Subject: Driverless pallet trucks for our depots, framework tender

Dear all,

We run the state's supply depots for hospitals, schools and civil defence. We can't find enough drivers for the long runs between dock and store, so we want driverless low-lift pallet trucks: 300 a year for four years.

Each must carry 2,000 kg, centred 600 mm from the face that the pallet meets, at 1.5 m/s, at least 70 mm clear of the floor. Lifting may take 5 s. Our plastic pallets are 1,200 x 1,000 x 150 mm and are entered from the 1,000 mm side. Each of their two openings is 320 mm wide, starts 70 mm from the middle, is 120 mm high and is open to the floor. A few wooden pallets have 22 mm boards across the bottom; meeting one mustn't cause damage. Staff set pallets down up to 100 mm off the mark.

Unloaded, the truck may be 2,300 mm long and 2,300 mm high, and no wider than the pallet. It must turn within a 2.0 m outer radius. Our goods lifts limit its own mass to 750 kg. Floors are dry, level concrete with joints up to 8 mm high. We can't mark the floors, and goods stand 1.75 m high along the routes.

It should work four hours between charges and charge without help. Expect 50,000 lifts a year for ten years. ISO 3691-4 and ISO 13854 apply. People will lean on it: anything tall must take 400 N.

Our own workshops do the repairs, so wearing parts must be available from more than one maker. We have 28,000 euros per truck, and 30,000 euros in all for tooling.

Regards,
Head of Depot Equipment

# The design

**Where the weight goes**

The openings run from 70 to 390 mm off the middle, so two forks 170 wide at 255 off centre have 50 mm of room outside and 100 inside. Lowered to 85 they pass under a 120 mm opening with 35 to spare. A lift of 120 then carries the pallet 85 clear of the floor.

For the drive I weigh two wheels driven at different speeds against one wheel that drives and steers. With the first, a turn on the spot drags the fork rollers sideways, and swivelling rollers don't fit into an 85 mm fork. One wheel, steered 90° each way, lets the truck turn about its own roller axle. Two sprung casters steady the body.

The wheel stands 1,365 mm from the middle of the raised rollers, and the load's centre is 1,163 from the wheel. So the rollers carry 1,163/1,365 = 85% of the payload. With the forks' own weight that is about 8.8 kN a fork. A single roller would take all of it and drop into the joints; two on a tandem take 4.4 kN each.

**Lifting from inside a 60 mm fork**

The fork frame rises against the chassis on a parallelogram, with a lever below and two links above, so the forks stay level. The lever's short arms work rods inside the forks, and these swing the rockers down. Pulling rods would need the crank below the rocker's pivot, which is only 30 mm off the floor with the forks down. So the rods push. Each carries 8.8 x 150/36 = 37 kN. A 25 mm square bar over 813 mm buckles at about 102 kN, so it holds. On 25 x 40 bushes the pressure is 37 MPa.

Payload and fork frame together are about 2,160 kg, or 21.2 kN. A ball screw would need its own brake and a guard against overload. A 50 mm hydraulic cylinder gives 24.5 kN at 12.5 MPa, a check valve holds the load and a relief valve limits it. At 3.8 L/min it rises 32 mm/s. A burst valve in the port guards against a failed hose.

Half a million lifts make fatigue the danger. The inside corner under the ram's eye gets a radius of 40, and the one between the lever's arms 15. Pins are hard-chromed 42CrMo4 in standard wrapped bushes.

**One wheel under a closed body**

At 2% rolling resistance the laden truck needs 2,640 x 9.81 x 0.02 = 518 N, or 60 N m at a 230 mm wheel. A 4.8 N m motor through 24:1 gives about 105 N m, and 3,000 rpm gives 1.5 m/s. The peak of 260 N m accelerates the load at 0.66 m/s². The wheel carries about 750 kg laden; the bought gearbox is rated for 1,200.

Turning the wheel at rest takes roughly 0.6 x 7,400 N x 75 mm/4 = 83 N m. A 400 W servo through 192:1 gives 215. A dog on the motor flange meets solid stops at 98°.

The slewing ring needs a flat seat. Milling it inside the welded chassis would take a large machine, so the seat is on a separate 20 mm plate, screwed down on shims. Six cables have to follow the steering. They run as a flat spiral on a table above the motor, which bends them without twisting them. The fork cables hang in loops.

**Finding the way, and people in it**

Goods stand 1.75 m high, so the navigation lidar goes on a mast and looks out above 1.95 m. Pallets may be 100 mm off and the forks have 50, so a depth camera on the rear arch finds each pallet. Two stops on the back plate keep the load off the camera.

The brake gives 12 x 24/0.115 = 2.5 kN, so a laden stop from full speed takes about 1.2 m. No bumper yields that much; a laser scanner must see ahead. Scanners on both flanks would be best, but the price decides for one scanner in front and contact edges along the sides. The cost of that is speed. Where a flank swings over floor that hasn't just been cleared, the controller lets the wheel do 0.3 m/s up to 10° of steering and 0.15 beyond. By estimate a flank then runs on 12 mm of the edge's 14, which is tight; 0.24 and 0.12 must replace them, but aren't in the model yet. Forks first it does 0.3 m/s, watched by a sensor in each tip.

Between the rising frame and the arch's legs at least 25 mm stays open, and 30 at the lid's tail, where ISO 13854 asks 25 for a finger.

**Mass and charge**

Four hours at an estimated 550 W takes 2.2 kWh. Lead-acid with the usable energy of a 48 V, 80 Ah lithium battery would weigh two to three times as much, and take most of the room that the mass limit leaves. The lithium battery weighs 60 kg and slides in through a side door. Contact pads on the left wall meet the station's charger.

**Making 300 a year**

The tooling budget rules out pressed covers and a cast chassis. Walls, bulkheads and forks are laser-cut, bent or rolled, and welded: 8 to 15 mm S235 for most of the chassis, S355 for forks and most of the linkage, 2 mm DC01 for the covers. Pin holes are reamed after welding, and shims take up what the weldments vary. Two made pieces need form tools of their own: the side rails' extruded section, and the rockers, which are investment cast because ears, arms and hub meet where the stress is highest.

The drive unit goes in from below and its motors from above. Then come the cylinder, fork frame and links, the electrics, mast and covers. Lid and doors go on last, because they come off first for service.

**Check against the brief**

- Payload: not shown yet. The cylinder's 24.5 kN leaves 3.3 above the weight of 21.2, and friction in pins and seals must be worked out against that. By estimate the rockers reach 290 MPa and the fork flanges 170. To be tested at rated load.
- Speed: met, 1.5 m/s straight ahead; turns are slower, as above.
- Clearance under the pallet: met, 85 mm against 70. Lift time: met, 3.7 s of 5.
- Length 2,003, width 798 over the bumper, height 2,026: met, against 2,300, 1,000 and 2,300.
- Turning radius: met, 1.74 m of 2.0 with the forks down.
- Own mass: estimated at 640 kg, to be weighed.
- Joints of 8 mm: to be tested. Lowered, the forks' skids clear them by only 2 mm.
- Bottom boards: the runners at the tips start 26 mm up and lead over a 22 mm board. To be tested; an empty pallet of this kind may be pushed along.
- Pallets 100 mm off, and routes without floor marks: to be tested.
- Four hours, and charging without help: to be tested.
- 500,000 lifts: not shown. A weld like the pivot blocks' (EN 1993-1-9, category 63) bears 63 x ∛4 = 100 MPa that often, and the flanges reach 170. Before the test, fatigue sums for welds and rockers must show what has to move or be thickened.
- 400 N: at a height of 1.5 m on the mast it gives about 40 MPa at the cable hole near the tube's foot. The mounts of mast and arch are to be tested.
- ISO 13854: met for fingers at the gaps above; missed at the rear pillars, where the doublers leave 334 - 315 = 19 mm to the rising fork cheeks and 334 - 323 = 11 to the ends of the lever pins, and the side walls' rear edges about 12 to the back plate, so doublers and walls must be cut back there until 25 stays open; missed for toes under the lowering forks, which close to 10 mm over the floor. Before release, safety sensors must watch the floor round forks and pallet and stop the lowering before a foot gets under; the model has none yet, and they add to the price. Still to be worked out are their places, how they see past a pallet that overhangs the forks, and how far the forks sink before they stop. ISO 3691-4: missed as drawn. It wants people detected across truck and load, but the tip sensors see two thin lines, and a pallet stands 500 - 391 = 109 mm outside the side edges. Sensors for both must be added; the rest is to be tested. By estimate a swinging flank runs on 12 mm of the edge's 14; a fifth slower it would be 12 x 0.8 = 9.6 at most.
- Spares: met for bushes, bearings, clips and switches. Not yet settled for wheels, gearbox, slewing ring, brake, cylinder and battery: a second make must fit the same hole patterns.
- Price and tooling: not costed. The single scanner, laser-cut weldments and bought drives serve them.

Besides these, two weak spots remain. The skirt is unbroken, so the drive end must be hoisted or jacked to change the wheel. And half a turn of a rod's eye moves its rollers about 4 mm, so the forks can't be levelled more finely than that.

design.py (build123d, millimetres) builds the pieces and their assembly, and ends with product, the parts list, where each made piece names the folder of its shop programs. Its other words: bodies: what moves as one, the first standing still; joins: how the copies of a body hold; joints: a tree, each at 0 in the pose drawn; stops: copies that meet at the end of a range; loops: pins that close a linkage; couples: gears, screws, belts and cables; rolls: how it runs on the floor; springs: their two ends; cables: drawn only; order: each copy with the way it comes from, and how far; show: about six seconds of the product at work; along: threaded on before the wire is fixed; carries: the load of its use; yearly: how many are made in a year; spec: the ratings, loads, sizes and flows of such a product; drives: what moves each axis; tools: tool points with their payload; unit: two parts of one bought reducer or screw. Part 1 of 5:

FILE: design.py
"""Driverless low-lift pallet truck, 2000 kg. x points to the bumper; x = 0 is the rear edge of the side walls."""

import functools
import math

from build123d import *


CUT = Mode.SUBTRACT
SIDES = (-1, 1)


def sin(angle):
    return math.sin(math.radians(angle))


def cos(angle):
    return math.cos(math.radians(angle))


def tan(angle):
    return math.tan(math.radians(angle))


def polar(radius, angle, centre=(0, 0)):
    return (centre[0] + radius * cos(angle), centre[1] + radius * sin(angle))


def circle_of(diameter, count, start=0, centre=(0, 0)):
    return [polar(diameter / 2, start + 360 * k / count, centre) for k in range(count)]


def corners(du, dv, centre=(0, 0)):
    return [(centre[0] + a * du, centre[1] + b * dv) for a in SIDES for b in SIDES]


def named_grid(names, us, vs):
    """Places in rows, by name; a dash leaves one empty."""
    return {name: at for name, at in zip(names.split(", "), [(u, v) for u in us for v in vs]) if name != "-"}


CLEAR = {3: 3.4, 4: 4.5, 5: 5.5, 6: 6.6, 8: 9, 10: 11, 12: 13.5}  # ISO 273 clearance holes
PITCH = {3: 0.5, 4: 0.7, 5: 0.8, 6: 1, 8: 1.25, 10: 1.5, 12: 1.75, 16: 2}

# Body
HALF, NOSE, CORNER = 362, 670, 152  # half width, front face and corner radius, over the cover
SKIN, WALL, COVER_GAP = 2, 8, 3  # cover and lid stand 3 off the welded wall on rubber washers, which take up its 1.5 a side
INSET = SKIN + COVER_GAP
OUTSIDE, INSIDE = HALF - INSET, HALF - INSET - WALL  # the faces of the side walls
FRONT = NOSE - INSET  # the face of the front wall
PANEL_X = FRONT + SKIN  # the face of the panel on it
SKIRT_Z, DECK_Z = 40, 803
SEAM_X, SEAM, COVER_Z = 345, 2, 200  # the lid's front edge, its gap to the red cover, and that cover's lower edge
CREASE_X, FRONT_FALL, CREASE_R = 438, 21.5, 3
BROW_X, BROW_FALL = 640, 56  # the steep facet above the front panel
FINGER = 25  # ISO 13854: what stays open between the rising fork frame and the lid or the arch
LID_X, RIDGE_X, REAR_FALL, RIDGE_R = 22, 172, 26, 60  # the tail stays 30 off the back plate
LID_TAIL = (LID_X, DECK_Z - (RIDGE_X - LID_X) * tan(REAR_FALL))
LIP_GRIP, LIP_T, LIP_TIP = 10, 2, (-6, 722)  # a soft lip on the tail covers that slot
BAND_Z, BAND_KINK_X, BAND_END_Z = 720, 137, 697  # the lower edge of the lid's cheeks
COVER_SCREWS, CHEEK_SCREW, COVER_HOLE = [(365, z) for z in (304, 582, 694)], (78, 736), 10  # under flanged heads, with 2 of play all round
PILLAR_SCREW = (100, 522)  # shuts the thread that the welding jig holds each rear pillar by
PILLAR_X, RAIL_Z = 390, 790
HOIST_AT, HOIST_HOLE = (290, 760), 26  # for two hooks that lift the drive end, under the lid; a toe jack goes under the cross member
LID_SCREWS, LID_HOLE, CLINCH_HOLE = [(s * 328, 722) for s in SIDES], 7.5, 8.7  # driven from the battery bay, so that the lid comes off alone

# Battery bay and its doors
BAY, FRAME_PLATE = (125, 328), 15  # between the bulkheads, and their thickness
SILL_Z, LINTEL_Z = 142, 714
DOOR_GAP = 0.8
DOOR = (BAY[0] + DOOR_GAP, BAY[1] + FRAME_PLATE - DOOR_GAP, SILL_Z, LINTEL_Z - 2)  # unlocked, it tilts out under the lid's cheek and lifts off the sill
DOOR_T, LOCK, LOCK_D = 3, (230, 687), 44
MAGNET, MAGNET_Z, MAGNET_SEAT = (10, 5), 600, (10.1, 5.2)  # keeps the unlocked door standing
HOOK_X, HOOK_T = (140, 322), 4
LEDGE = OUTSIDE - DOOR_T  # the doors bear on the floor and the bulkhead here
BULKHEAD_X = BAY[1] + FRAME_PLATE
BULKHEAD_TOP = 734
REAR_X, REAR_TOP, DOUBLER_Z = BAY[0] - FRAME_PLATE, 520, (100, 495)
FLOOR_Z = 242
FLOOR_TOP = FLOOR_Z + FRAME_PLATE
BATTERY, BATTERY_X = (190, 600, 285), sum(BAY) / 2
BATTERY_SCREWS = [(x, s * 315) for x in (165, 230) for s in SIDES]
BATTERY_PLUG, PLUG_Z = (281, 325), (150, 200)  # the truck's plug is on the right, the charging plug on the left; their heights on the battery
CHARGER_AT, CHARGER, CHARGER_PADS, CHARGER_SCREWS = (265, 118), (130, 38, 10), (-22, 22), (-56, 56)  # the charging contacts on the left wall
PAD, CHARGER_SINK = (36, 30, 3), 4  # pads and screws are let in, so that the plate stays 6 behind the side edge when that is crushed
LOOM_SLOTS, LOOM_SLOT = [(y, 682) for y in (-200, 0, 200)], (150, 44)
POWER_PORT, HOSE_PORT = (-322, 685), (115, 610)
PORT, WIDE_PORT, LINING = 20, 36, 2.5  # the holes for cables, and the rubber that lines them
CLIP_REACH, CLIP_TAB, CLIP_THREAD = 11, 2.5, 9  # a P-clip from its screw to its cable
LOOP_Y, LOOP_CLIP_Z = (-228, -150, 150, 228), (500, 430)  # the fork cables' hanging loops; their clips on the chassis and on the fork frame

# Front
PANEL_HALF, PANEL_Z = 204, (143, 659)
HATCH_HALF, HATCH_Z, FRAME_W, FRAME_T = 188, (228, 654), 22, 4
HATCH_SCREWS = [(s * (HATCH_HALF - FRAME_W / 2), z) for s in SIDES for z in (239, 441, 643)]
WINDOW_HALF, WINDOWS, FRONT_TOP = 160, ((250, 326), (385, 625)), 680  # behind the hatch: to grease the gears and the slewing ring, and to free the brake
BUMPER_X, BUMPER_R, BUMPER_DEPTH, BUMPER_ARC = 768, 566, 55, 40  # the band's outer face; the rubber on it
BUMPER_Z, BUMPER_T, APRON_HALF, APRON_FLANGE = (55, 97), 5, 255, 190
APRON_DRAIN, DRAIN_D = (700, 0), 8
APRON_RIB, EDGE_RAIL, EDGE_THREAD = 20, 12, 10
BUMPER_CENTRE = (BUMPER_X - BUMPER_R, 0)
BUMPER_SCREWS = [(s * y, 127) for s in SIDES for y in (75, 160)]
EDGE_SCREWS, EDGE_LEAD, EDGE_Z = (-36, -18, 0, 18, 36), 10, 74  # degrees along the band, and height
BAND_HOLES = [*((angle, CLEAR[5]) for angle in EDGE_SCREWS), (EDGE_LEAD, 9)]
HOOD_Z, HOOD_X, HOOD_HALF, HOOD_T, HOOD_BEND = (146, 214), 764, 50, 4, 8
HOOD_SCREWS, SCANNER_PORT = [(s * 32, 162) for s in SIDES], (0, 180)
SCANNER_X, SCANNER = 722, 80
SCANNER_SCREWS = corners(28, 28)
STRIP_X, STRIP_Z, STRIP_H, STRIP_CAP = (22, 518), 78, 32, 5
STRIP_OUT = 34  # the rubber switches in 4 and gives 14 more: crushed, it is 16 off the wall, and nothing hard on the flank stands out so far
STRIP_SCREWS, STRIP_LEAD, RAIL_FLOOR, RAIL_SINK = (50, 270, 490), 366, 4, 9
RAIL_LIP = 8.2  # the underside of the rail's lips: 0.2 of room for the end stops and their glue
BUMPER_PORT = (98, EDGE_Z)
SCANNER_CLIP, BUMPER_CLIP = (90, SCANNER_PORT[1] + CLIP_REACH), (150, 167)

# Arch, post and deck
ARCH_X, ARCH, ARCH_WALL, ARCH_EDGE = 17, (90, 40), 3, 6
ARCH_TOP, ARCH_BEND, SHOULDER_Z = 1210, 120, 666
ARCH_Y, ARCH_Z = OUTSIDE + WALL - ARCH[1] / 2, SHOULDER_Z + WALL
ARCH_FRONT = ARCH_X + ARCH[0] / 2
FOOT_X, FOOT_Z = -16, 500
ARCH_SCREWS = [(22, z) for z in (517, 585, 653)]
PLUG_Y, BOOT_HOLE, BOOT_ROOM, LEG_BOOT_Z = 135, 14, 20, 880
BRACKET_HALF, BRACKET_T, BRACKET_H, BRACKET_X = 60, 3, 110, (-56, 35, 115)
BRACKET_SCREWS, RIVET_HOLE, RIVET_FLANGE = corners(14, 32, (6, 0)), 7, 1  # in M5 rivet nuts
BRACKET_Z = ARCH_TOP + RIVET_FLANGE
CAMERA_X, CAMERA_SCREWS, CAMERA_PORT = -34, (-25, 25), (20, 0)
POST_X, POST, POST_WALL, POST_EDGE = 356, 50, 3, 5
BRIDGE_T = 12
POST_Z = (BULKHEAD_TOP + BRIDGE_T + WALL, 1900)
POST_BOOTS = (828, 1060)
POST_SCREWS, POST_BORE = corners(36, 38), (4, 0, 30)
LIDAR_SCREWS = corners(44, 44)
PANEL_HOLE = 22.5  # IEC 60947-5-1 mounting hole
LAMPS = [(376, s * 265) for s in SIDES]
ANTENNA = (370, -85)
STOPS = [(75, s * 280) for s in SIDES]  # down the slope from the crease, and across
KEY, RESET = (165, -215), (170, -275)
TOUCH_AT, TOUCH, TOUCH_GROMMET = (92, -25), (160, 200, 24), (40, 160)
TOUCH_PLUG = (76, 22, 16)  # the cover over its service port
TOUCH_SCREWS = corners(60, 80)

# Steered drive
DRIVE_X, WHEEL_D, WHEEL_W = 500, 230, 75
AXLE_Z = WHEEL_D / 2
SEAT_Z, SEAT_D, FACING, PLATE_T = 344, 280, 2, 20  # the slewing ring's seat is faced flat within 0.1, on a plate of its own
PLATE_Z = SEAT_Z - FACING
PLATE_TOP = PLATE_Z + PLATE_T
PLATE_HALF, PLATE_Y = 150, (-205, 180)
BED_SHIM, BED_OPENINGS = 1, (284, 80)  # the plate is screwed to the welded bed on shims, so that it isn't pulled out of flat
BED_TOP = PLATE_Z - BED_SHIM
BED_Z = BED_TOP - FRAME_PLATE
BED_SCREWS = [polar(163, s * angle) for angle in (33, 90, 147) for s in SIDES]
HEAD_Z, NECK_D, NECK_Z, LAYSHAFT_Y = (236, 286), 150, 378, 78
HELICAL, BEVEL, PLANETARY = 3, 8, 40
MODULE, RING_TEETH, PINION_TEETH, RING_T, PINION_T, BACKLASH = 3, 96, 20, 20, 22, 0.15
PINION_ANGLE = -60
GEAR_CENTRES = MODULE * (RING_TEETH + PINION_TEETH) / 2
PINION_OFF, PINION_AT = polar(GEAR_CENTRES, PINION_ANGLE), polar(GEAR_CENTRES, PINION_ANGLE, (DRIVE_X, 0))
PINION_Z, PINION_BORE, KEY_W, KEYWAY = HEAD_Z[1] - 1, 20, 6, 12.8  # DIN 6885 key 6 x 6
SLEW_D, SLEW_RACE, SLEW_PILOT, SLEW_H = 272, 200, 210, 35
SLEW_Z = HEAD_Z[1] + RING_T
RING_SCREWS, SLEW_SCREWS = circle_of(174, 8, 22.5), circle_of(244, 6, 30)
MOTOR_SCREWS, WHEEL_SCREWS = circle_of(136, 4, 45), circle_of(80, 5, 90)
MOTOR_FLANGE, MOTOR_D, MOTOR_H, BRAKE_H, ENCODER_H = 12, 118, 185, 42, 32
INPUT_BORE, INPUT_PLAY, INPUT_LEAD_IN = 19, 0.05, 0.5  # 19 E7/j6: the motor's shaft and key slide into the gearbox's input on anti-fretting paste
REDUCER_PILOT, REDUCER_SCREWS = 60, corners(35, 35)
DOG_T, DOG_HALF, DOG_R = 6, 20, 135
DOG_Z = NECK_Z + MOTOR_FLANGE
STOP_ANGLE, BLOCK_R, BLOCK_T, BLOCK_TOP = 98, (113, 137), 15, DOG_Z + 19  # the dog's flank lands flat on solid steel
SWITCH_R, SWITCH_LEAD, SWITCH_Z = DOG_R + 2, 16, DOG_Z + DOG_T / 2  # a switch sees the dog's end 16 before that, at 91 degrees
BRAKE_TOP, BRAKE_SCREWS, SPACER_L = NECK_Z + MOTOR_H + BRAKE_H, circle_of(88, 3, 60), 40
LOOM_PITCH, LOOM_R = 8, (64, 123)  # the drive unit's six cables, tied into a band on edge, and the radii of its two clamps
TABLE_Z, TABLE_D, TABLE_WINDOW = BRAKE_TOP + SPACER_L, 264, (-16, 76, -26, 30)  # the band stands on a table that turns with the motor
LOOM_Z = TABLE_Z + SKIN + 3 * LOOM_PITCH
DRUM_AT, DRUM_R, DRUM_ARC, LOOM_TOP = (14, 10), 70, (-150, 114), LOOM_Z + 26  # wound up, it lies on a drum that hides the inner clamp
RIM_R, RIM_ARC, RIM_FOOT = TABLE_D / 2 + 3, (-120, 120), TABLE_Z - 4  # unwound, it lies against a rim on the chassis
RIM_BRACKET_HALF, RIM_BRACKET_Z, RIM_SCREWS = 165, (645, 675), [(s * 150, 656) for s in SIDES]
LOOM_CLAMP, CLAMP_SCREWS = (20, 76, 16), (-31, 31)
GUIDE_T, GUIDE_Y, GUIDE_HALF, GUIDE_FOOT = 3, -92, 18, LOOM_Z - 40  # the tab that carries the outer clamp
GUIDE_X = DRIVE_X - LOOM_R[1] - LOOM_CLAMP[2] / 2
TAB_Y, TAB_HALF = LOOM_R[0] - LOOM_CLAMP[2] / 2, 14  # the one that carries the inner clamp
LOOM_HOLE, LEAD_HOLES = (600, 250), [(STRIP_LEAD, s * 325) for s in SIDES]
CASTER_X, CASTER_Y, CASTER_D, CASTER_W, TRAIL, CASTER_H = 470, 264, 100, 40, 30, 250
CASTER_TRAVEL, CASTER_SPRING, STEM = 15, (114, 214), 22  # preloaded to 600 N, 960 N at full travel: the drive wheel keeps half of its load at least
CASTER_SCREWS, CASTER_PLATE, CASTER_SHIM, SEAT, SEAT_BEND = corners(44, 40), (112, 104), 2, (83, 60), 10  # shimmed until the wheel just meets the floor

# Lift linkage; heights on the fork frame are those with the forks lowered
STROKE, LIFT = 120, 85
ARM, SHORT_ARM, SHORT_LEAD = 210, 54, 12
SHAFT, UPPER = (25, 108), (25, 540)
SWING = math.degrees(math.asin((LIFT - STROKE / 2) / ARM))
LEVER_PIVOT = (SHAFT[0] + ARM * cos(SWING), SHAFT[1] + STROKE / 2)
LINK_PIVOT = (LEVER_PIVOT[0], UPPER[1] + STROKE / 2)
PIN, PLAY, BUSH, BIG_PIN, BIG_BUSH, BIG_BUSH_L = 20, 0.05, 23, 30, 34, 30  # ISO 3547 wrapped bushes, on hard-chromed pins
MAIN_PIN, MAIN_BUSH, ROD_EYE_W = 25, 28, 40  # each rod carries 37 kN at the rated load: 37 MPa in its bushes
BUSH_FIT, BIG_BUSH_FIT = 0.05, 0.06  # the bushes' oversize in their H7 seats
END_PLAY, PIN_PLAY, PIN_SHIM = 0.8, 3, 2.5  # of a roller; and of a pin in its clevis, which shims under the clip take up
EYE_W, LUG_T = 20, 12  # every clevis: an eye between two lugs
LUG_Y, CYLINDER_LUG_Y = (ROD_EYE_W + LUG_T) / 2 + 1, (EYE_W + LUG_T) / 2 + 3
CLEVIS, CYLINDER_CLEVIS = 2 * LUG_Y + LUG_T, 2 * CYLINDER_LUG_Y + LUG_T
# The weldments hold 3 across their width. Shims at the right lever lug, the right hub and the links take that up; the left lug and hub float.
CHEEK_T, CHEEK_SPAN, FLOAT, TUBE_GAP = 15, 105, 4, 3  # a cheek on each side of each rod: they share its 42 kN, and the heel takes no twist
LINK_Y = ARCH_Y - ARCH[1] / 2 - FINGER - FLOAT - CHEEK_T / 2
LINK_CHEEK_Y = LINK_Y - CHEEK_T - FLOAT
LINK_LUG_Y, LINK_SHIM, LUG_SHIM = LINK_Y + CHEEK_T + 1, FLOAT - 1, LUG_Y - (LUG_T + EYE_W) / 2 - 0.5
TUBE_D, TUBE_BORE, HUB_HALF = 50, 32, (CHEEK_SPAN - CHEEK_T) / 2 - TUBE_GAP
LINK_LUG = (150, 550, 655)  # its rear edge, foot and top
LIFT_SWITCHES = [(170, LINK_PIVOT[1] + s * 33) for s in SIDES]  # the link covers one at each end of the stroke
CYLINDER_FOOT, RAM_EYE = (75, 285), (71, 555)
LEVER_THROAT, CARRIER_THROAT = 15, 40  # radii of the inside corners that every lift loads: between the lever's arms, and under the ram's eye
BORE, BARREL_D, RAM_D = 50, 60, 30
OIL_PORT, G_QUARTER, VALVE_L = (40, 45), (13.2, 1.337), 20  # up the barrel and out from it; the G1/4 thread
CYLINDER_L = math.dist(CYLINDER_FOOT, (RAM_EYE[0], RAM_EYE[1] + LIFT))
CYLINDER_LEAN = math.degrees(math.atan2(CYLINDER_FOOT[0] - RAM_EYE[0], RAM_EYE[1] + LIFT - CYLINDER_FOOT[1]))
PUMP_AT, PUMP_Z = (420, 245), 530
FLANGE_SCREWS = corners(47, 47)
PUMP_SCREWS = [(PUMP_AT[1] + s * 72, PUMP_Z + dz) for s in SIDES for dz in (-18, 18)]

# Forks
BACK_X, BACK_T, BACK_HALF, BACK_TOP = -30, 15, 315, 735
NECK_HALF, WAIST_Z = ARCH_Y - ARCH[1] / 2 - FINGER - 3, (490, 510)  # the plate is narrower where it rises between the arch's legs
PALLET_STOP_X = -70  # a pallet meets the stops before its load can reach the arch or the camera
HEEL_X = BACK_X + BACK_T
FORK_L, FORK_W, FORK_H, FORK_T, FORK_BEND = 1150, 170, 60, 6, 8
FORK_Y, FORK_TOP = 255, 85
FORK_UNDER, FORK_LOW = FORK_TOP - FORK_T, FORK_TOP - FORK_H
CHEEK_Y, INNER_CHEEK_Y = FORK_Y + CHEEK_SPAN / 2, FORK_Y - CHEEK_SPAN / 2
CHEEK_TAIL, CHEEK_X = [(HEEL_X, FORK_UNDER), (-240, FORK_UNDER), (-240, 58), (-160, FORK_LOW)], 52  # inside the fork; and the cheeks' front edge
LOAD_SENSOR, LOAD_SENSOR_X = (-328, 150), -56  # it sees the goods
PALLET_SENSOR = (0, FORK_TOP + 15)  # it sees the pallet's middle block with the forks down, and its deck when it is carried
CHEEK_PORT, RIB_PORT = (20, 230), (5, 175)
STIFFENER_X, STIFFENER_Y = -700, (CHEEK_SPAN - CHEEK_T - WALL) / 2  # each lies against a cheek
RIB_Z, RIB_T, RIB_X = (290, 560), 10, 30  # at full lift the top rib stays 30 under the lid's lip
TUBE_AT, TUBE_HALF = ARM / 2, FORK_Y - LUG_Y - LUG_T / 2  # the tube that ties the lever's inner arms, clear of the cheeks
TUBE_VENT = 3  # lets the air out from under the tube as its ends are welded shut
TIP_X, CHANNEL_X, TIP_R, TIP_Z, BAND_T = BACK_X - FORK_L, -1060, 45, 42, 5
ROLLER_WINDOW, TIP_SENSOR_Z, TIP_WINDOW, TIP_BRACKET_X = (-1010, -725, 47), 63, 13, TIP_X + 20
ROCKER_AT, ROCKER, CRANK, CRANK_ANGLE = (-770, 30), 150, 36, 81
ROCKER_HALF, BLOCK_W, HUB_R, ARM_R, TANDEM_BUSH_L = 58, 20, 17, 19, 10
ROCKER_ROOT, ROCKER_FILLET = (-35, 8), 1.5  # hub and ears reach back to where the arms are deepest
ARM_NOSE, EAR_SPREAD = (7, -2, HUB_R), 5  # arms and ears are stout along the rod's thrust, and stay between the skids and the fork's top
SKID_Z, SKID_HALF, EXIT_RAMP, ENTRY_RAMP = 10, 20, 3, 10  # the flanges run under the rocker's pivot as skids, which ride over a pallet's bottom boards
ROLLER_D, ROLLER_W, TANDEM, TANDEM_T, SHIM = 80, 70, 52, 8, 1.5
TANDEM_R = (23, ARM_R)  # the plate is deepest at its pin, with 80 MPa at the rated load; only its ends have cross holes
TANDEM_Y = (ROLLER_W + END_PLAY + TANDEM_T) / 2 + SHIM
PIVOT_Y = FORK_W / 2 - FORK_T - BLOCK_W / 2
ROCKER_TILT = math.degrees(math.asin((ROCKER_AT[1] + LIFT - ROLLER_D / 2) / ROCKER))
ROLL_PIN, ROLL_PIN_L = 4, 36  # ISO 8752
ENTRY, ENTRY_PIN, ENTRY_Y = (-1105, 32), 10, 25
ENTRY_D, ENTRY_W, ENTRY_BORE, ENTRY_EDGE = 40, 40, 10.2, 1.5
RUNNER, RUNNER_DROP, RUNNER_RAMP = (-53, -5, 80), 18.5, 15  # an entry lug's nose, toe and tail, and its sole, from the roller's axis
CONDUIT_D, CONDUIT_WALL, CONDUIT_Y, CONDUIT_X = 10, 2, 69, (-1040, -30)
LANE = FORK_Y - CONDUIT_Y  # the tip sensors' cables
ROD_W, ROD_HEAD, EYE_R, HEEL_EYE_R, EYE_NECK, EYE_L, ROD_GAP, ROD_THREAD = 25, 45, 18, 21, 28, 80, 45, 46

SHAFT_UP, UPPER_UP, ROCKER_UP, RAM_UP, ENTRY_UP = [(x, z + LIFT) for x, z in (SHAFT, UPPER, ROCKER_AT, RAM_EYE, ENTRY)]
HEEL_PIN = polar(SHORT_ARM, SHORT_LEAD - 90 - SWING, SHAFT_UP)
CRANK_PIN = polar(CRANK, CRANK_ANGLE + ROCKER_TILT, ROCKER_UP)
TANDEM_AT = polar(-ROCKER, ROCKER_TILT, ROCKER_UP)
ROD_SPAN = math.dist(CRANK_PIN, HEEL_PIN)
ROD_SLOPE = math.degrees(math.atan2(HEEL_PIN[1] - CRANK_PIN[1], HEEL_PIN[0] - CRANK_PIN[0]))
ROD_L = round(ROD_SPAN - ROD_HEAD - ROD_GAP)

# Electrics: each unit's size, its middle on its plate, and its plugs
SHELF_X, SHELF_HALF, SHELF_T, SHELF_THREAD = (138, 302), 314, 4, 12
SHELF_MID, SHELF_TOP = sum(SHELF_X) / 2, LINK_LUG[2] + SHELF_T
SHELF_SCREWS = [(x, s * LINK_LUG_Y) for x in (195, 275) for s in SIDES]
POWER_PLATE, POWER_T = (-340, -80, 375, 655), 8
POWER_SCREWS = [(y, z) for y in (-328, -92) for z in (387, 643)]
EAR_T, EAR_W, PLUG_H = 4, 14, 10
ON_SHELF = {"Computer": ((120, 150, 50), -205), "Safety controller": ((140, 94, 60), -54), "Converter": ((110, 56, 38), 50), "Radio": ((90, 44, 28), 238)}
ON_PLATE = {"Traction drive": ((110, 170, 50), (-210, 575)), "Steering drive": ((70, 110, 35), (-255, 470)),
            "Contactor": ((60, 50, 55), (-135, 470)), "Fuse holder": ((32, 90, 35), (-260, 405)), "Return bar": ((40, 70, 20), (-148, 405))}
ON_BULKHEAD = {"Steering fuse": ((40, 24, 25), (-45, 480)), "Pump fuse": ((40, 24, 25), (20, 480)), "Precharge": ((40, 44, 25), (-40, 420))}
UNITS = ON_SHELF | ON_PLATE | ON_BULKHEAD
PLUGS = {"Computer": named_grid("board, radio, supply, safety, pallet, battery, drives, touch panel, camera, lidar", (-35, 35), (-60, -30, 0, 30, 60)),
         "Safety controller": named_grid("right tip, computer, left tip, board, reset, right stop, supply, left stop, right edge, bumper, scanner, left edge, "
                                         "traction off, steering off, precharge, pump heat, speed, angle, -, contactor", (-56, -28, 0, 28, 56), (-35, -12, 12, 35)),
         "Converter": named_grid("computer, safety, board, key, minus, radio, traction, steering, plus", (-38, 0, 38), (-19, 0, 19)),
         "Radio": named_grid("computer, supply, antenna", (-28, 0, 28), (0,)),
         "Traction drive": named_grid("bus in, torque off, encoder, brake, W, V, U, logic, bus out, -, plus, -, minus", (-32, 32), range(-72, 73, 24)),
         "Steering drive": named_grid("logic, torque off, bus, encoder, motor, left switch, right switch, -, minus, plus", (-18, 18), range(-44, 45, 22)),
         "Contactor": named_grid("out, coil, in", (-17, 17), (-13, 13)),
         "Fuse holder": named_grid("battery, controls, main", (0,), (-32, 0, 32)),
         "Return bar": named_grid("traction, steering, pump, battery", (-10, 10), (-24, 0, 24)),
         "Precharge": named_grid("out, control, in", (-10, 10), (-11, 11)),
         **{fuse: named_grid("in, out", (-10, 10), (0,)) for fuse in ("Steering fuse", "Pump fuse")}}
BOARD, BOARD_T, BOARD_Y, STANDOFF = (120, 90), 1.6, 146, 10
BOARD_SCREWS = corners(55, 40)
BOARD_PLUGS = {"supply": (-36, -36), "computer": (14, -36), "safety": (53, 27), "right lamp": (-38, 36), "left lamp": (-14, 36), "beacon": (10, 36), "power unit": (36, 36),
               "load": (0, -16), "lowered": (22, -16), "raised": (44, -16)}

# Load
PALLET, PALLET_X, PALLET_DECK, CARTON = (1200, 1000, 150), -750, 30, (392, 492, 218)
PALLET_Z = FORK_TOP + LIFT + PALLET_DECK - PALLET[2]


# Features

def outline(*points, mode=Mode.ADD):
    """A sketch through (u, v), or (u, v, radius) for a rounded corner."""
    face = Face(Wire.make_polygon([p[:2] for p in points]))
    for u, v, radius in [p for p in points if len(p) > 2]:
        face = face.fillet_2d(radius, [face.vertices().sort_by_distance((u, v, 0))[0]])
    add(face if face.normal_at().Z > 0 else -face, mode=mode)


def patch(u0, u1, v0, v1, radius=0, mode=Mode.ADD):
    with Locations(((u0 + u1) / 2, (v0 + v1) / 2)):
        if radius:
            RectangleRounded(abs(u1 - u0), abs(v1 - v0), radius, mode=mode)
        else:
            Rectangle(abs(u1 - u0), abs(v1 - v0), mode=mode)


def discs(centres, diameter, mode=Mode.ADD):
    with Locations(*centres):
        Circle(diameter / 2, mode=mode)


def belt(*lobes, mode=Mode.ADD):
    """A sketch drawn taut round the lobes (u, v, radius), given anticlockwise; radius 0 is a corner."""
    runs = []
    for a, b in zip(lobes, lobes[1:] + lobes[:1]):
        way = math.degrees(math.atan2(b[1] - a[1], b[0] - a[0]) - math.acos((a[2] - b[2]) / math.dist(a[:2], b[:2])))
        runs.append((polar(a[2], way, a), polar(b[2], way, b), way))
    edges = []
    for lobe, before, run in zip(lobes, runs[-1:] + runs[:-1], runs):
        if lobe[2]:
            edges.append(Edge.make_three_point_arc(before[1], polar(lobe[2], before[2] + (run[2] - before[2]) % 360 / 2, lobe), run[0]))
        edges.append(Edge.make_line(run[0], run[1]))
    add(Face(Wire(edges)), mode=mode)


def block(x0, x1, y0, y1, z0, z1, mode=Mode.ADD):
    with Locations(((x0 + x1) / 2, (y0 + y1) / 2, (z0 + z1) / 2)):
        Box(abs(x1 - x0), abs(y1 - y0), abs(z1 - z0), mode=mode)


def boss(diameter, start, way, length, mode=Mode.ADD):
    with Locations(facing(start, way)):
        Cylinder(diameter / 2, length, align=(Align.CENTER, Align.CENTER, Align.MIN), mode=mode)


def drill(diameter, start, way, depth):
    boss(diameter, start, way, depth, CUT)


def tapped(size, start, way, depth):
    """A blind thread, with the tap drill's hole and point three pitches beyond it."""
    core = (size - PITCH[size]) / 2
    end = depth + 3 * PITCH[size]
    spun((0, 0), (size / 2, 0), (size / 2, depth), (core, depth), (core, end), (0, end + core / tan(59)), at=facing(start, way), mode=CUT)


def spun(*points, at=Location(), mode=Mode.ADD):
    """Revolves the half section (radius, z) about z."""
    with BuildSketch(Plane.XZ) as section:
        outline(*points)
    add(at * Solid.revolve(section.sketch.face(), 360, Axis.Z), mode=mode)


def sleeve(bore, outside, z0, z1, edge=0):
    """A ring about z, its outer edges chamfered."""
    r = outside / 2
    spun((bore / 2, z0), *([(r - edge, z0), (r, z0 + edge), (r, z1 - edge), (r - edge, z1)] if edge else [(r, z0), (r, z1)]), (bore / 2, z1))


def plan(inset, rear, mode=Mode.ADD):
    """The body seen from above, from x = rear to its round nose."""
    outline((rear, inset - HALF), (NOSE - inset, inset - HALF, CORNER - inset), (NOSE - inset, HALF - inset, CORNER - inset), (rear, HALF - inset), mode=mode)


def teeth(count):
    """A spur gear's outline, 20 degrees, with a tooth on +x."""
    pitch = MODULE * count / 2
    base, tip, root = pitch * cos(20), pitch + MODULE, pitch - 1.25 * MODULE
    involute = lambda r: math.degrees(math.tan(a := math.acos(min(base / r, 1))) - a)
    half = lambda r: 90 / count - math.degrees(BACKLASH / 2 / pitch) + involute(pitch) - involute(r)
    low = max(base, root)
    flank = [low, (low + pitch) / 2, pitch, (pitch + tip) / 2, tip]
    edges = []
    for k in range(count):
        at, to = 360 * k / count, 360 * (k + 1) / count
        edges += [Edge.make_spline([Vector(polar(r, at + s * half(r))) for r in flank]) for s in SIDES]
        edges.append(Edge.make_three_point_arc(polar(tip, at - half(tip)), polar(tip, at), polar(tip, at + half(tip))))
        edges.append(Edge.make_three_point_arc(polar(root, at + half(low)), polar(root, (at + to) / 2), polar(root, to - half(low))))
        if low > root:
            edges += [Edge.make_line(polar(root, at + s * half(low)), polar(low, at + s * half(low))) for s in SIDES]
    face = Face(Wire.combine(edges)[0])
    add(face if face.normal_at().Z > 0 else -face)


# Places

def facing(point, way):
    return Location(Plane(origin=point, z_dir=way))


def side(y, at=(0, 0), angle=0):
    """For what is drawn in the side view: its x and y lie along the truck's x and z."""
    return Location((at[0], y, at[1]), (90, 0, 0)) * Rot(0, 0, angle)


def across(x):
    """For what is drawn in the end view: its x and y lie along the truck's y and z."""
    return Location(Plane.YZ.offset(x))


def slope(at=(0, 0), height=0):
    """On the front deck: x runs down the slope from the crease."""
    return Location((CREASE_X, 0, DECK_Z), (0, FRONT_FALL, 0)) * Pos(*at, height)


def on_bumper(angle, radius):
    return facing((*polar(radius, angle, BUMPER_CENTRE), EDGE_Z), (-cos(angle), -sin(angle), 0))


def seat_of(unit):
    if unit in ON_SHELF:
        return Pos(SHELF_MID, ON_SHELF[unit][1], SHELF_TOP)
    return Location(Plane((BULKHEAD_X + POWER_T * (unit in ON_PLATE), *UNITS[unit][1]), (0, 0, -1), (1, 0, 0)))


def ears_of(unit):
    length, width, _ = UNITS[unit][0]
    return [(u, s * (width + EAR_W) / 2) for u in ((-length / 2 + 12, length / 2 - 12) if width > 100 else (0,)) for s in SIDES]


def ear_points(units):
    return [(seat_of(unit) * Pos(ear)).position for unit in units for ear in ears_of(unit)]


def lid_under(x):
    return DECK_Z - SKIN / cos(REAR_FALL) - (RIDGE_X - x) * tan(REAR_FALL)


# Chassis

def make_chassis_wall():
    with BuildPart() as part:
        with BuildSketch(Plane.XY.offset(SKIRT_Z)):
            plan(INSET, 0)
            plan(INSET + WALL, -1, CUT)
        extrude(amount=RAIL_Z - SKIRT_Z)
        with BuildSketch(Plane.XZ):
            step, ridge = ARCH_FRONT + 2, RIDGE_X - 26
            outline((-1, SHOULDER_Z), (step, SHOULDER_Z), (step, lid_under(step)), (ridge, lid_under(ridge)), (ridge + 20, RAIL_Z), (ridge + 20, DECK_Z), (-1, DECK_Z))
            patch(BAY[0], BULKHEAD_X, SILL_Z, LINTEL_Z)
            patch(BAY[1], BULKHEAD_X, SILL_Z, BULKHEAD_TOP + 1)
            discs([*COVER_SCREWS, CHEEK_SCREW, PILLAR_SCREW], 6)
            discs([HOIST_AT], HOIST_HOLE)
            discs(ARCH_SCREWS, 8)
            discs([(x, STRIP_Z) for x in STRIP_SCREWS], 4)
            discs([(STRIP_LEAD, STRIP_Z)], 9)
        extrude(amount=HALF, both=True, mode=CUT)
        with BuildSketch(Plane.XZ.offset(-OUTSIDE)):
            discs([(CHARGER_AT[0] + x, CHARGER_AT[1]) for x in CHARGER_PADS], PORT)
            discs([(CHARGER_AT[0] + x, CHARGER_AT[1]) for x in CHARGER_SCREWS], 5)
        extrude(amount=WALL, mode=CUT)
        with BuildSketch(Plane.YZ.offset(PILLAR_X)):
            tab = PANEL_HALF - 8
            outline((-HALF, PLATE_TOP), (-tab, PLATE_TOP), (-tab, FRONT_TOP, 10), (tab, FRONT_TOP, 10), (tab, PLATE_TOP), (HALF, PLATE_TOP), (HALF, DECK_Z), (-HALF, DECK_Z))
        extrude(amount=NOSE - PILLAR_X, mode=CUT)
        with BuildSketch(Plane.YZ.offset(NOSE)):
            for window in WINDOWS:
                patch(-WINDOW_HALF, WINDOW_HALF, *window, 15)
            discs([*HATCH_SCREWS, *RIM_SCREWS, SCANNER_CLIP, BUMPER_CLIP], 5)
            discs(HOOD_SCREWS, 6)
            discs(BUMPER_SCREWS, 8)
            discs([SCANNER_PORT, BUMPER_PORT], PORT)
        extrude(amount=-2 * WALL, mode=CUT)
    return part.part


def make_drive_bed():
    with BuildPart() as part:
        with BuildSketch():
            plan(INSET + WALL, BULKHEAD_X)
            for centre, opening in zip(((DRIVE_X, 0), PINION_AT), BED_OPENINGS):
                discs([centre], opening, CUT)
            discs([(DRIVE_X + x, y) for x, y in BED_SCREWS], 10, CUT)
            discs([LOOM_HOLE], WIDE_PORT, CUT)
            discs(LEAD_HOLES, PORT, CUT)
        extrude(amount=FRAME_PLATE)
    return part.part


def make_drive_plate_blank():
    with BuildPart() as part:
        with BuildSketch():
            patch(-PLATE_HALF, PLATE_HALF, *PLATE_Y, 12)
            Circle(SLEW_PILOT / 2, mode=CUT)
            discs(SLEW_SCREWS, CLEAR[12], CUT)
            discs([PINION_OFF], REDUCER_PILOT, CUT)
            discs([(PINION_OFF[0] + x, PINION_OFF[1] + y) for x, y in REDUCER_SCREWS], 8, CUT)
            discs(BED_SCREWS, CLEAR[10], CUT)
        extrude(amount=PLATE_T)
    return part.part


def make_drive_plate():
    with BuildPart() as part:
        add(make_drive_plate_blank())
        drill(SEAT_D, (0, 0, 0), (0, 0, 1), FACING)
    return part.part


def make_mid_bulkhead():
    with BuildPart() as part:
        with BuildSketch():
            patch(-LEDGE, LEDGE, FLOOR_Z, BULKHEAD_TOP)
            with Locations(*LOOM_SLOTS):
                SlotOverall(*LOOM_SLOT, mode=CUT)
            discs([POWER_PORT, HOSE_PORT], WIDE_PORT, CUT)
            discs(LID_SCREWS, LID_HOLE, CUT)
            discs(POWER_SCREWS, 6, CUT)
            discs(PUMP_SCREWS, 8, CUT)
            discs([(p.Y, p.Z) for p in ear_points(ON_BULKHEAD)], 4, CUT)
        extrude(amount=FRAME_PLATE)
        r, depth = MAGNET_SEAT[0] / 2, MAGNET_SEAT[1]
        for s in SIDES:
            spun((0, 0), (r, 0), (r, depth), (0, depth + r / tan(59)), at=facing((s * LEDGE, MAGNET_Z, FRAME_PLATE / 2), (-s, 0, 0)), mode=CUT)
    return part.part


def make_rear_bulkhead():
    with BuildPart() as part:
        with BuildSketch():
            patch(-INSIDE, INSIDE, FLOOR_Z, REAR_TOP)
            discs([(y + CLIP_REACH, LOOP_CLIP_Z[0]) for y in LOOP_Y], 5, CUT)
        extrude(amount=FRAME_PLATE)
    return part.part


def make_cross_member():
    with BuildPart() as part:
        with BuildSketch():
            patch(-INSIDE, INSIDE, SKIRT_Z + 10, FLOOR_Z)
        extrude(amount=FRAME_PLATE)
    return part.part


def make_pillar_doubler():
    with BuildPart() as part:
        with BuildSketch():
            outline((8, DOUBLER_Z[0], 10), (REAR_X, DOUBLER_Z[0]), (REAR_X, DOUBLER_Z[1]), (8, DOUBLER_Z[1], 10))
        extrude(amount=FRAME_PLATE / 2, both=True)
    return part.part


def make_battery_floor():
    with BuildPart() as part:
        with BuildSketch():
            patch(*BAY, -LEDGE, LEDGE)
            discs(BATTERY_SCREWS, 8, CUT)
            discs([BATTERY_PLUG], WIDE_PORT, CUT)
        extrude(amount=FRAME_PLATE)
    return part.part


def make_lever_lug():
    with BuildPart() as part:
        with BuildSketch():
            belt((0, 0, 28), (60, FLOOR_Z - LEVER_PIVOT[1], 0), (-60, FLOOR_Z - LEVER_PIVOT[1], 0))
            Circle(MAIN_BUSH / 2, mode=CUT)
        extrude(amount=EYE_W / 2, both=True)
    return part.part


def make_link_lug():
    rear, foot, top = LINK_LUG
    with BuildPart() as part:
        with BuildSketch():
            outline((rear, foot, 15), (BAY[1], foot), (BAY[1], top), (rear, top, 15))
            discs([LINK_PIVOT], PIN, CUT)
            discs(LIFT_SWITCHES, 12, CUT)
        extrude(amount=CHEEK_T / 2, both=True)
        for x in {x for x, _ in SHELF_SCREWS}:
            tapped(6, (x, top, 0), (0, -1, 0), SHELF_THREAD)
    return part.part


def make_cylinder_lug():
    reach = REAR_X - CYLINDER_FOOT[0]
    with BuildPart() as part:
        with BuildSketch():
            belt((0, 0, 22), (reach, FLOOR_Z - CYLINDER_FOOT[1], 0), (reach, 22, 0))
            Circle(PIN / 2, mode=CUT)
        extrude(amount=LUG_T / 2, both=True)
    return part.part


def make_stop_block():
    with BuildPart() as part:
        with BuildSketch():
            outline((BLOCK_R[0], PLATE_TOP), (BLOCK_R[1], PLATE_TOP), (BLOCK_R[1], BLOCK_TOP, 5), (BLOCK_R[0], BLOCK_TOP, 5))
        extrude(amount=BLOCK_T / 2, both=True)
    return part.part


def make_switch_post():
    half = SWITCH_LEAD - 2
    with BuildPart() as part:
        with BuildSketch():
            outline((-half, PLATE_TOP), (half, PLATE_TOP), (half, BLOCK_TOP, 5), (-half, BLOCK_TOP, 5))
            discs([(0, SWITCH_Z)], 12, CUT)
        extrude(amount=WALL)
    return part.part


def make_caster_seat():
    half, height, bend = SEAT[0], BED_Z - CASTER_H - CASTER_SHIM, SEAT_BEND
    with BuildPart() as part:
        with BuildSketch(Plane.XZ):
            outline((-half, height), (-half, 0, bend + WALL), (half, 0, bend + WALL), (half, height),
                    (half - WALL, height), (half - WALL, WALL, bend), (WALL - half, WALL, bend), (WALL - half, height))
        extrude(amount=SEAT[1], both=True)
        with BuildSketch():
            discs(CASTER_SCREWS, 8)
        extrude(amount=WALL, mode=CUT)
    return part.part


def make_caster_shim():
    with BuildPart() as part:
        with BuildSketch():
            RectangleRounded(*CASTER_PLATE, 10)
            discs(CASTER_SCREWS, CLEAR[8], CUT)
        extrude(amount=CASTER_SHIM)
    return part.part


def make_mast_bridge():
    with BuildPart() as part:
        with BuildSketch():
            RectangleRounded(100, 124, 8)
            discs(POST_SCREWS, 8, CUT)
            discs([POST_BORE[:2]], POST_BORE[2], CUT)
        extrude(amount=BRIDGE_T)
    return part.part


def make_mast_gusset():
    with BuildPart() as part:
        with BuildSketch():
            outline((0, 0), (0, -28), (10, -28), (56, -8), (56, 0))
        extrude(amount=WALL / 2, both=True)
    return part.part


def make_door():
    with BuildPart() as part:
        with BuildSketch():
            patch(*DOOR, 4)
            discs([LOCK], PANEL_HOLE, CUT)
        extrude(amount=DOOR_T / 2, both=True)
    return part.part


def make_door_hook():  # straddles the sill
    reach = WALL - DOOR_T + DOOR_GAP
    with BuildPart() as part:
        with BuildSketch():
            outline((0, 0), (reach, 0), (reach, -8), (reach + 2, -12), (18, -12, 2), (18, 25, 2), (0, 45))
        extrude(amount=HOOK_T / 2, both=True)
    return part.part


# Covers

@functools.cache
def cover_form():
    """The red cover's body up to the underside of its deck."""
    under = DECK_Z - SKIN
    crease = CREASE_X - SKIN * tan(FRONT_FALL / 2)
    with BuildPart() as part:
        with BuildSketch(Plane.XY.offset(COVER_Z)):
            plan(0, SEAM_X + SEAM)
        extrude(amount=DECK_Z - COVER_Z)
        with BuildSketch(Plane.XZ):
            brow = under - (BROW_X - crease) * tan(FRONT_FALL)
            outline((0, 0), (NOSE + 10, 0), (NOSE + 10, brow - (NOSE + 10 - BROW_X) * tan(BROW_FALL)), (BROW_X, brow, CREASE_R), (crease, under, CREASE_R), (0, under))
        extrude(amount=HALF + 10, both=True, mode=Mode.INTERSECT)
    return part.part


def make_cover_wrap():
    walls = [f for f in cover_form().faces() if abs(f.normal_at().Z) < 0.01 and f.normal_at().X > -0.5]
    with BuildPart() as part:
        add(Solid.thicken(Shell(walls), -SKIN))
        block(NOSE - 2 * WALL, NOSE + 1, -PANEL_HALF - 1, PANEL_HALF + 1, 0, PANEL_Z[1] + 1, CUT)
        with BuildSketch(Plane.XZ):
            discs(COVER_SCREWS, COVER_HOLE)
        extrude(amount=HALF, both=True, mode=CUT)
    return part.part


def make_cover_deck():
    with BuildPart() as part:
        add(Solid.thicken(Shell([f for f in cover_form().faces() if f.normal_at().Z > 0.5]), SKIN))
        with BuildSketch(Plane.XY.offset(DECK_Z)):
            patch(0, POST_X + POST / 2 + 1.5, -POST / 2 - 1.5, POST / 2 + 1.5, 4)
            discs([*LAMPS, ANTENNA], PANEL_HOLE)
        extrude(amount=-SKIN, mode=CUT)
        with BuildSketch(Plane(slope())):
            discs([*STOPS, KEY, RESET], PANEL_HOLE)
            discs([TOUCH_GROMMET], BOOT_HOLE)
            discs([(TOUCH_AT[0] + u, TOUCH_AT[1] + v) for u, v in TOUCH_SCREWS], CLEAR[4])
        extrude(amount=2 * SKIN, both=True, mode=CUT)
    return part.part


def make_lid_deck():
    tail, lip, under = LID_TAIL, LID_SCREWS[0][1] - 12, DECK_Z - SKIN
    with BuildPart() as part:
        with BuildSketch(Plane.XZ):
            outline(tail, (RIDGE_X, DECK_Z, RIDGE_R), (SEAM_X, DECK_Z, 2 * SKIN), (SEAM_X, lip), (SEAM_X - SKIN, lip), (SEAM_X - SKIN, under, SKIN),
                    (RIDGE_X + SKIN * tan(REAR_FALL / 2), under, RIDGE_R - SKIN), polar(SKIN, REAR_FALL - 90, tail))
        extrude(amount=HALF - SKIN, both=True)
        with BuildSketch(Plane(Location((tail[0], 0, tail[1]), (0, -REAR_FALL, 0)))):  # round the legs of the arch
            for s in SIDES:
                patch(-1, (ARCH_FRONT + 2 - LID_X) / cos(REAR_FALL), s * (ARCH_Y - ARCH[1] / 2 - 2), s * HALF)
        extrude(amount=2 * SKIN, both=True, mode=CUT)
        block(POST_X - POST / 2 - 1.5, SEAM_X + 1, -POST / 2 - 1.5, POST / 2 + 1.5, lip, DECK_Z, CUT)
        with BuildSketch(Plane.YZ.offset(SEAM_X)):  # the flange clears the post's foot, the cables and the rails
            patch(-300, 300, lip, RAIL_Z - 15)
            for s in SIDES:
                patch(s * (INSIDE - 3), s * HALF, lip, RAIL_Z + 1)
            discs(LID_SCREWS, CLINCH_HOLE)
        extrude(amount=-SKIN, mode=CUT)
    return part.part


def make_lid_cheek():
    rear = ARCH_FRONT + 2
    with BuildPart() as part:
        with BuildSketch():
            outline((rear, BAND_END_Z), (BAND_KINK_X, BAND_Z, 60), (SEAM_X, BAND_Z), (SEAM_X, DECK_Z), (RIDGE_X, DECK_Z, RIDGE_R), (rear, DECK_Z - (RIDGE_X - rear) * tan(REAR_FALL)))
            discs([CHEEK_SCREW], COVER_HOLE, CUT)
        extrude(amount=SKIN / 2, both=True)
    return part.part

def make_front_panel():
    with BuildPart() as part:
        with BuildSketch():
            patch(-PANEL_HALF, PANEL_HALF, *PANEL_Z, 2)
            for window in WINDOWS:
                patch(-WINDOW_HALF, WINDOW_HALF, *window, 15, CUT)
            discs(HATCH_SCREWS, CLEAR[5], CUT)
            discs(HOOD_SCREWS, CLEAR[6], CUT)
            discs([SCANNER_PORT], PORT + 1, CUT)
        extrude(amount=SKIN)
    return part.part


def make_hatch():
    with BuildPart() as part:
        with BuildSketch():
            patch(-HATCH_HALF, HATCH_HALF, *HATCH_Z, 12)
            discs(HATCH_SCREWS, CLEAR[5], CUT)
        extrude(amount=SKIN)
    return part.part


def make_hatch_frame():
    with BuildPart() as part:
        with BuildSketch():
            patch(-HATCH_HALF, HATCH_HALF, *HATCH_Z, 12)
            patch(FRAME_W - HATCH_HALF, HATCH_HALF - FRAME_W, HATCH_Z[0] + FRAME_W, HATCH_Z[1] - FRAME_W, 8, CUT)
            discs(HATCH_SCREWS, CLEAR[5], CUT)
        extrude(amount=FRAME_T)
    return part.part


def make_bumper_apron():
    top, t, bend = BUMPER_Z[1], BUMPER_T, 5
    toe, lip = FRONT + t + bend, PANEL_Z[0] - 1
    with BuildSketch() as rib:  # stiffens the band to its ends
        discs([BUMPER_CENTRE], 2 * (BUMPER_R - t))
        discs([BUMPER_CENTRE], 2 * (BUMPER_R - t - APRON_RIB), CUT)
        outline(BUMPER_CENTRE, *[polar(2 * BUMPER_R, s * BUMPER_ARC, BUMPER_CENTRE) for s in SIDES], mode=Mode.INTERSECT)
    with BuildPart() as part:
        with BuildSketch(Plane.XY.offset(top - t)):
            discs([BUMPER_CENTRE], 2 * (BUMPER_R - t))
            patch(NOSE - CORNER, BUMPER_X, -APRON_HALF, APRON_HALF, mode=Mode.INTERSECT)
            plan(0, 0, CUT)
            add(rib)
            discs([APRON_DRAIN], DRAIN_D, CUT)
            patch(FRONT, toe + t, -APRON_FLANGE - t, APRON_FLANGE + t, mode=CUT)
        extrude(amount=t)
        with BuildSketch(Plane.XZ):
            outline((toe + t, top), (toe + t, top - t), (FRONT, top - t, bend + t), (FRONT, lip), (FRONT + t, lip), (FRONT + t, top, bend))
        extrude(amount=APRON_FLANGE, both=True)
        with BuildSketch(Plane.YZ.offset(FRONT)):
            discs(BUMPER_SCREWS, CLEAR[8])
        extrude(amount=t, mode=CUT)
    return part.part


def make_bumper_band():
    with BuildPart() as part:
        with BuildSketch(Plane.XZ.rotated((0, 0, -BUMPER_ARC))):
            patch(BUMPER_R - BUMPER_T, BUMPER_R, *BUMPER_Z)
        revolve(axis=Axis.Z, revolution_arc=2 * BUMPER_ARC)
        for angle, size in BAND_HOLES:
            drill(size, (*polar(BUMPER_R + 1, angle), EDGE_Z), (-cos(angle), -sin(angle), 0), BUMPER_T + 2)
    return part.part


def make_scanner_hood():
    t, (foot, top) = HOOD_T, HOOD_Z
    with BuildPart() as part:
        with BuildSketch(Plane.XZ):
            outline((PANEL_X, foot), (PANEL_X + t, foot), (PANEL_X + t, top - t, HOOD_BEND), (HOOD_X, top - t), (HOOD_X, top), (PANEL_X, top, HOOD_BEND + t))
        extrude(amount=HOOD_HALF, both=True)
        fillet(part.edges().filter_by(Axis.Z).group_by(Axis.X)[-1], 8)
        with BuildSketch(Plane.YZ.offset(PANEL_X)):
            discs(HOOD_SCREWS, CLEAR[6])
            discs([SCANNER_PORT], PORT + 1)
        extrude(amount=t, mode=CUT)
        with BuildSketch(Plane.XY.offset(top)):
            discs([(SCANNER_X + x, y) for x, y in SCANNER_SCREWS], CLEAR[4])
        extrude(amount=-t, mode=CUT)
    return part.part


# The side rail's half section: across the strip, and out from the wall
RAIL_SECTION = [(STRIP_H / 2, 0), (STRIP_H / 2, 9), (STRIP_H / 2 - 1, 10), (9, 10), (9, RAIL_LIP), (13, RAIL_LIP), (13, RAIL_FLOOR)]
RAIL_SECTION += [(-u, v) for u, v in reversed(RAIL_SECTION)]


def make_side_rail():
    with BuildPart() as part:
        with BuildSketch(Plane.YZ.offset(STRIP_X[0])):
            outline(*RAIL_SECTION)
        extrude(amount=STRIP_X[1] - STRIP_X[0])
        with Locations(*[(x, 0, RAIL_FLOOR) for x in STRIP_SCREWS]):
            CounterSinkHole(CLEAR[4] / 2, RAIL_SINK / 2, counter_sink_angle=90)
        drill(9, (STRIP_LEAD, 0, RAIL_FLOOR), (0, 0, -1), RAIL_FLOOR)
    return part.part


# Arch and post

def make_arch():
    level = ARCH_TOP - ARCH[1] / 2
    with BuildPart() as part:
        with BuildLine(Plane.YZ) as path:
            FilletPolyline((-ARCH_Y, ARCH_Z), (-ARCH_Y, level), (ARCH_Y, level), (ARCH_Y, ARCH_Z), radius=ARCH_BEND)
        with BuildSketch(Plane((0, -ARCH_Y, ARCH_Z))):
            RectangleRounded(*ARCH, ARCH_EDGE)
            RectangleRounded(ARCH[0] - 2 * ARCH_WALL, ARCH[1] - 2 * ARCH_WALL, ARCH_EDGE - ARCH_WALL, mode=CUT)
        sweep(path=path.wire())
        for y, z in [(-PLUG_Y, level), (PLUG_Y, level), (ARCH_Y, LEG_BOOT_Z)]:
            drill(BOOT_HOLE, (ARCH[0] / 2, y, z), (-1, 0, 0), ARCH_WALL + 1)
        for (x, y), size in [*((p, RIVET_HOLE) for p in BRACKET_SCREWS), (CAMERA_PORT, BOOT_HOLE)]:
            drill(size, (x - ARCH_X, y, ARCH_TOP), (0, 0, -1), ARCH_WALL + 1)
    return part.part


def make_arch_cap():
    width = ARCH[1] - WALL
    with BuildPart() as part:
        with BuildSketch():
            outline((-ARCH[0] / 2, 0), (-ARCH[0] / 2, -width, ARCH_EDGE), (ARCH[0] / 2, -width, ARCH_EDGE), (ARCH[0] / 2, 0))
            discs([(0, -width / 2)], 10, CUT)  # drain
        extrude(amount=WALL)
    return part.part


def make_arch_foot():
    with BuildPart() as part:
        with BuildSketch():
            outline((FOOT_X, FOOT_Z, 3), (ARCH_FRONT, FOOT_Z, 3), (ARCH_FRONT, ARCH_Z), (FOOT_X, ARCH_Z))
            discs(ARCH_SCREWS, CLEAR[8], CUT)
        extrude(amount=WALL / 2, both=True)
    return part.part


def make_arch_bracket():
    t, half, (tail, back, nose) = BRACKET_T, BRACKET_HALF, BRACKET_X
    with BuildPart() as part:
        with BuildSketch(Plane.YZ.offset(tail)):
            outline((-half, BRACKET_H), (-half, 0, 2 * t), (half, 0, 2 * t), (half, BRACKET_H), (half - t, BRACKET_H), (half - t, t, t), (t - half, t, t), (t - half, BRACKET_H))
        extrude(amount=nose - tail)
        with BuildSketch(Plane.XZ):
            outline((tail, 0), (ARCH_FRONT, 0), (ARCH_FRONT, 12), (nose, BRACKET_H - 15), (nose, BRACKET_H), (back, BRACKET_H), (back, 45), (-12, 12), (-12, 0.5), (tail, 0.5))
            patch(tail, -12, 0, t)
        extrude(amount=half, both=True, mode=Mode.INTERSECT)
        for s in SIDES:  # the camera's tongue is narrower than the bends
            block(tail, -12, s * (half - 4 * t), s * half, 0, 2 * t, CUT)
        with BuildSketch():
            discs(BRACKET_SCREWS, CLEAR[5])
            discs([CAMERA_PORT], BOOT_ROOM)
            discs([(CAMERA_X, y) for y in CAMERA_SCREWS], CLEAR[4])
        extrude(amount=t, mode=CUT)
    return part.part


def make_beacon_plate():
    with BuildPart() as part:
        with BuildSketch():
            RectangleRounded(BRACKET_X[2] - BRACKET_X[1] + 6, 2 * BRACKET_HALF + 10, 5)
            Circle(PANEL_HOLE / 2, mode=CUT)
        extrude(amount=BRACKET_T)
    return part.part


def make_post():
    with BuildPart() as part:
        with BuildSketch():
            RectangleRounded(POST, POST, POST_EDGE)
            RectangleRounded(POST - 2 * POST_WALL, POST - 2 * POST_WALL, POST_EDGE - POST_WALL, mode=CUT)
        extrude(amount=POST_Z[1] - POST_Z[0])
        for z in POST_BOOTS:
            drill(BOOT_HOLE, (-POST / 2, 0, z - POST_Z[0]), (1, 0, 0), POST_WALL + 1)
    return part.part


def make_post_foot():
    with BuildPart() as part:
        with BuildSketch():
            RectangleRounded(100, 104, 8)
            discs(POST_SCREWS, CLEAR[8], CUT)
            discs([POST_BORE[:2]], POST_BORE[2], CUT)
        extrude(amount=WALL)
    return part.part


def make_post_head():
    with BuildPart() as part:
        with BuildSketch():
            RectangleRounded(116, 116, 12)
            discs(LIDAR_SCREWS, CLEAR[8], CUT)
            Circle(POST_BORE[2] / 2, mode=CUT)
        extrude(amount=WALL)
    return part.part


# Fork frame

def make_fork():
    half, low, t = FORK_W / 2, FORK_LOW, FORK_T
    with BuildPart() as part:
        with BuildSketch(Plane.YZ.offset(CHANNEL_X)):
            outline((-half, 0), (-half, FORK_TOP, FORK_BEND + t), (half, FORK_TOP, FORK_BEND + t), (half, 0),
                    (half - t, 0), (half - t, FORK_UNDER, FORK_BEND), (t - half, FORK_UNDER, FORK_BEND), (t - half, 0))
        extrude(amount=HEEL_X - CHANNEL_X)
        with BuildSketch(Plane.XZ):  # the flanges rise toward the tip, and dip as skids under the rocker's pin
            rear, front = ROCKER_AT[0] - SKID_HALF, ROCKER_AT[0] + SKID_HALF
            skid = [(rear - (low - SKID_Z) / tan(ENTRY_RAMP), low), (rear, SKID_Z, 100), (front, SKID_Z), (front + (low - SKID_Z) / tan(EXIT_RAMP), low)]
            outline((CHANNEL_X, FORK_TOP), (CHANNEL_X, TIP_Z), (CHANNEL_X + 110, low), *skid, (HEEL_X, low), (HEEL_X, FORK_TOP))
            discs([ROCKER_AT], MAIN_PIN + 1, CUT)
        extrude(amount=half, both=True, mode=Mode.INTERSECT)
        with BuildSketch(Plane.XY.offset(FORK_UNDER)):
            patch(*ROLLER_WINDOW[:2], -ROLLER_WINDOW[2], ROLLER_WINDOW[2], 12)
        extrude(amount=t, mode=CUT)
    return part.part


TIP_CENTRE, TIP_ROOT = (TIP_X + TIP_R, 0), (CHANNEL_X, FORK_W / 2)
TIP_TAPER = math.degrees(math.atan2(TIP_ROOT[1], CHANNEL_X - TIP_CENTRE[0]) - math.asin(TIP_R / math.dist(TIP_CENTRE, TIP_ROOT)))


def tip_plan():
    """The fork's tip from above: two flanks that run into a round nose."""
    belt((*TIP_CENTRE, TIP_R), (CHANNEL_X, -FORK_W / 2, 0), (*TIP_ROOT, 0))
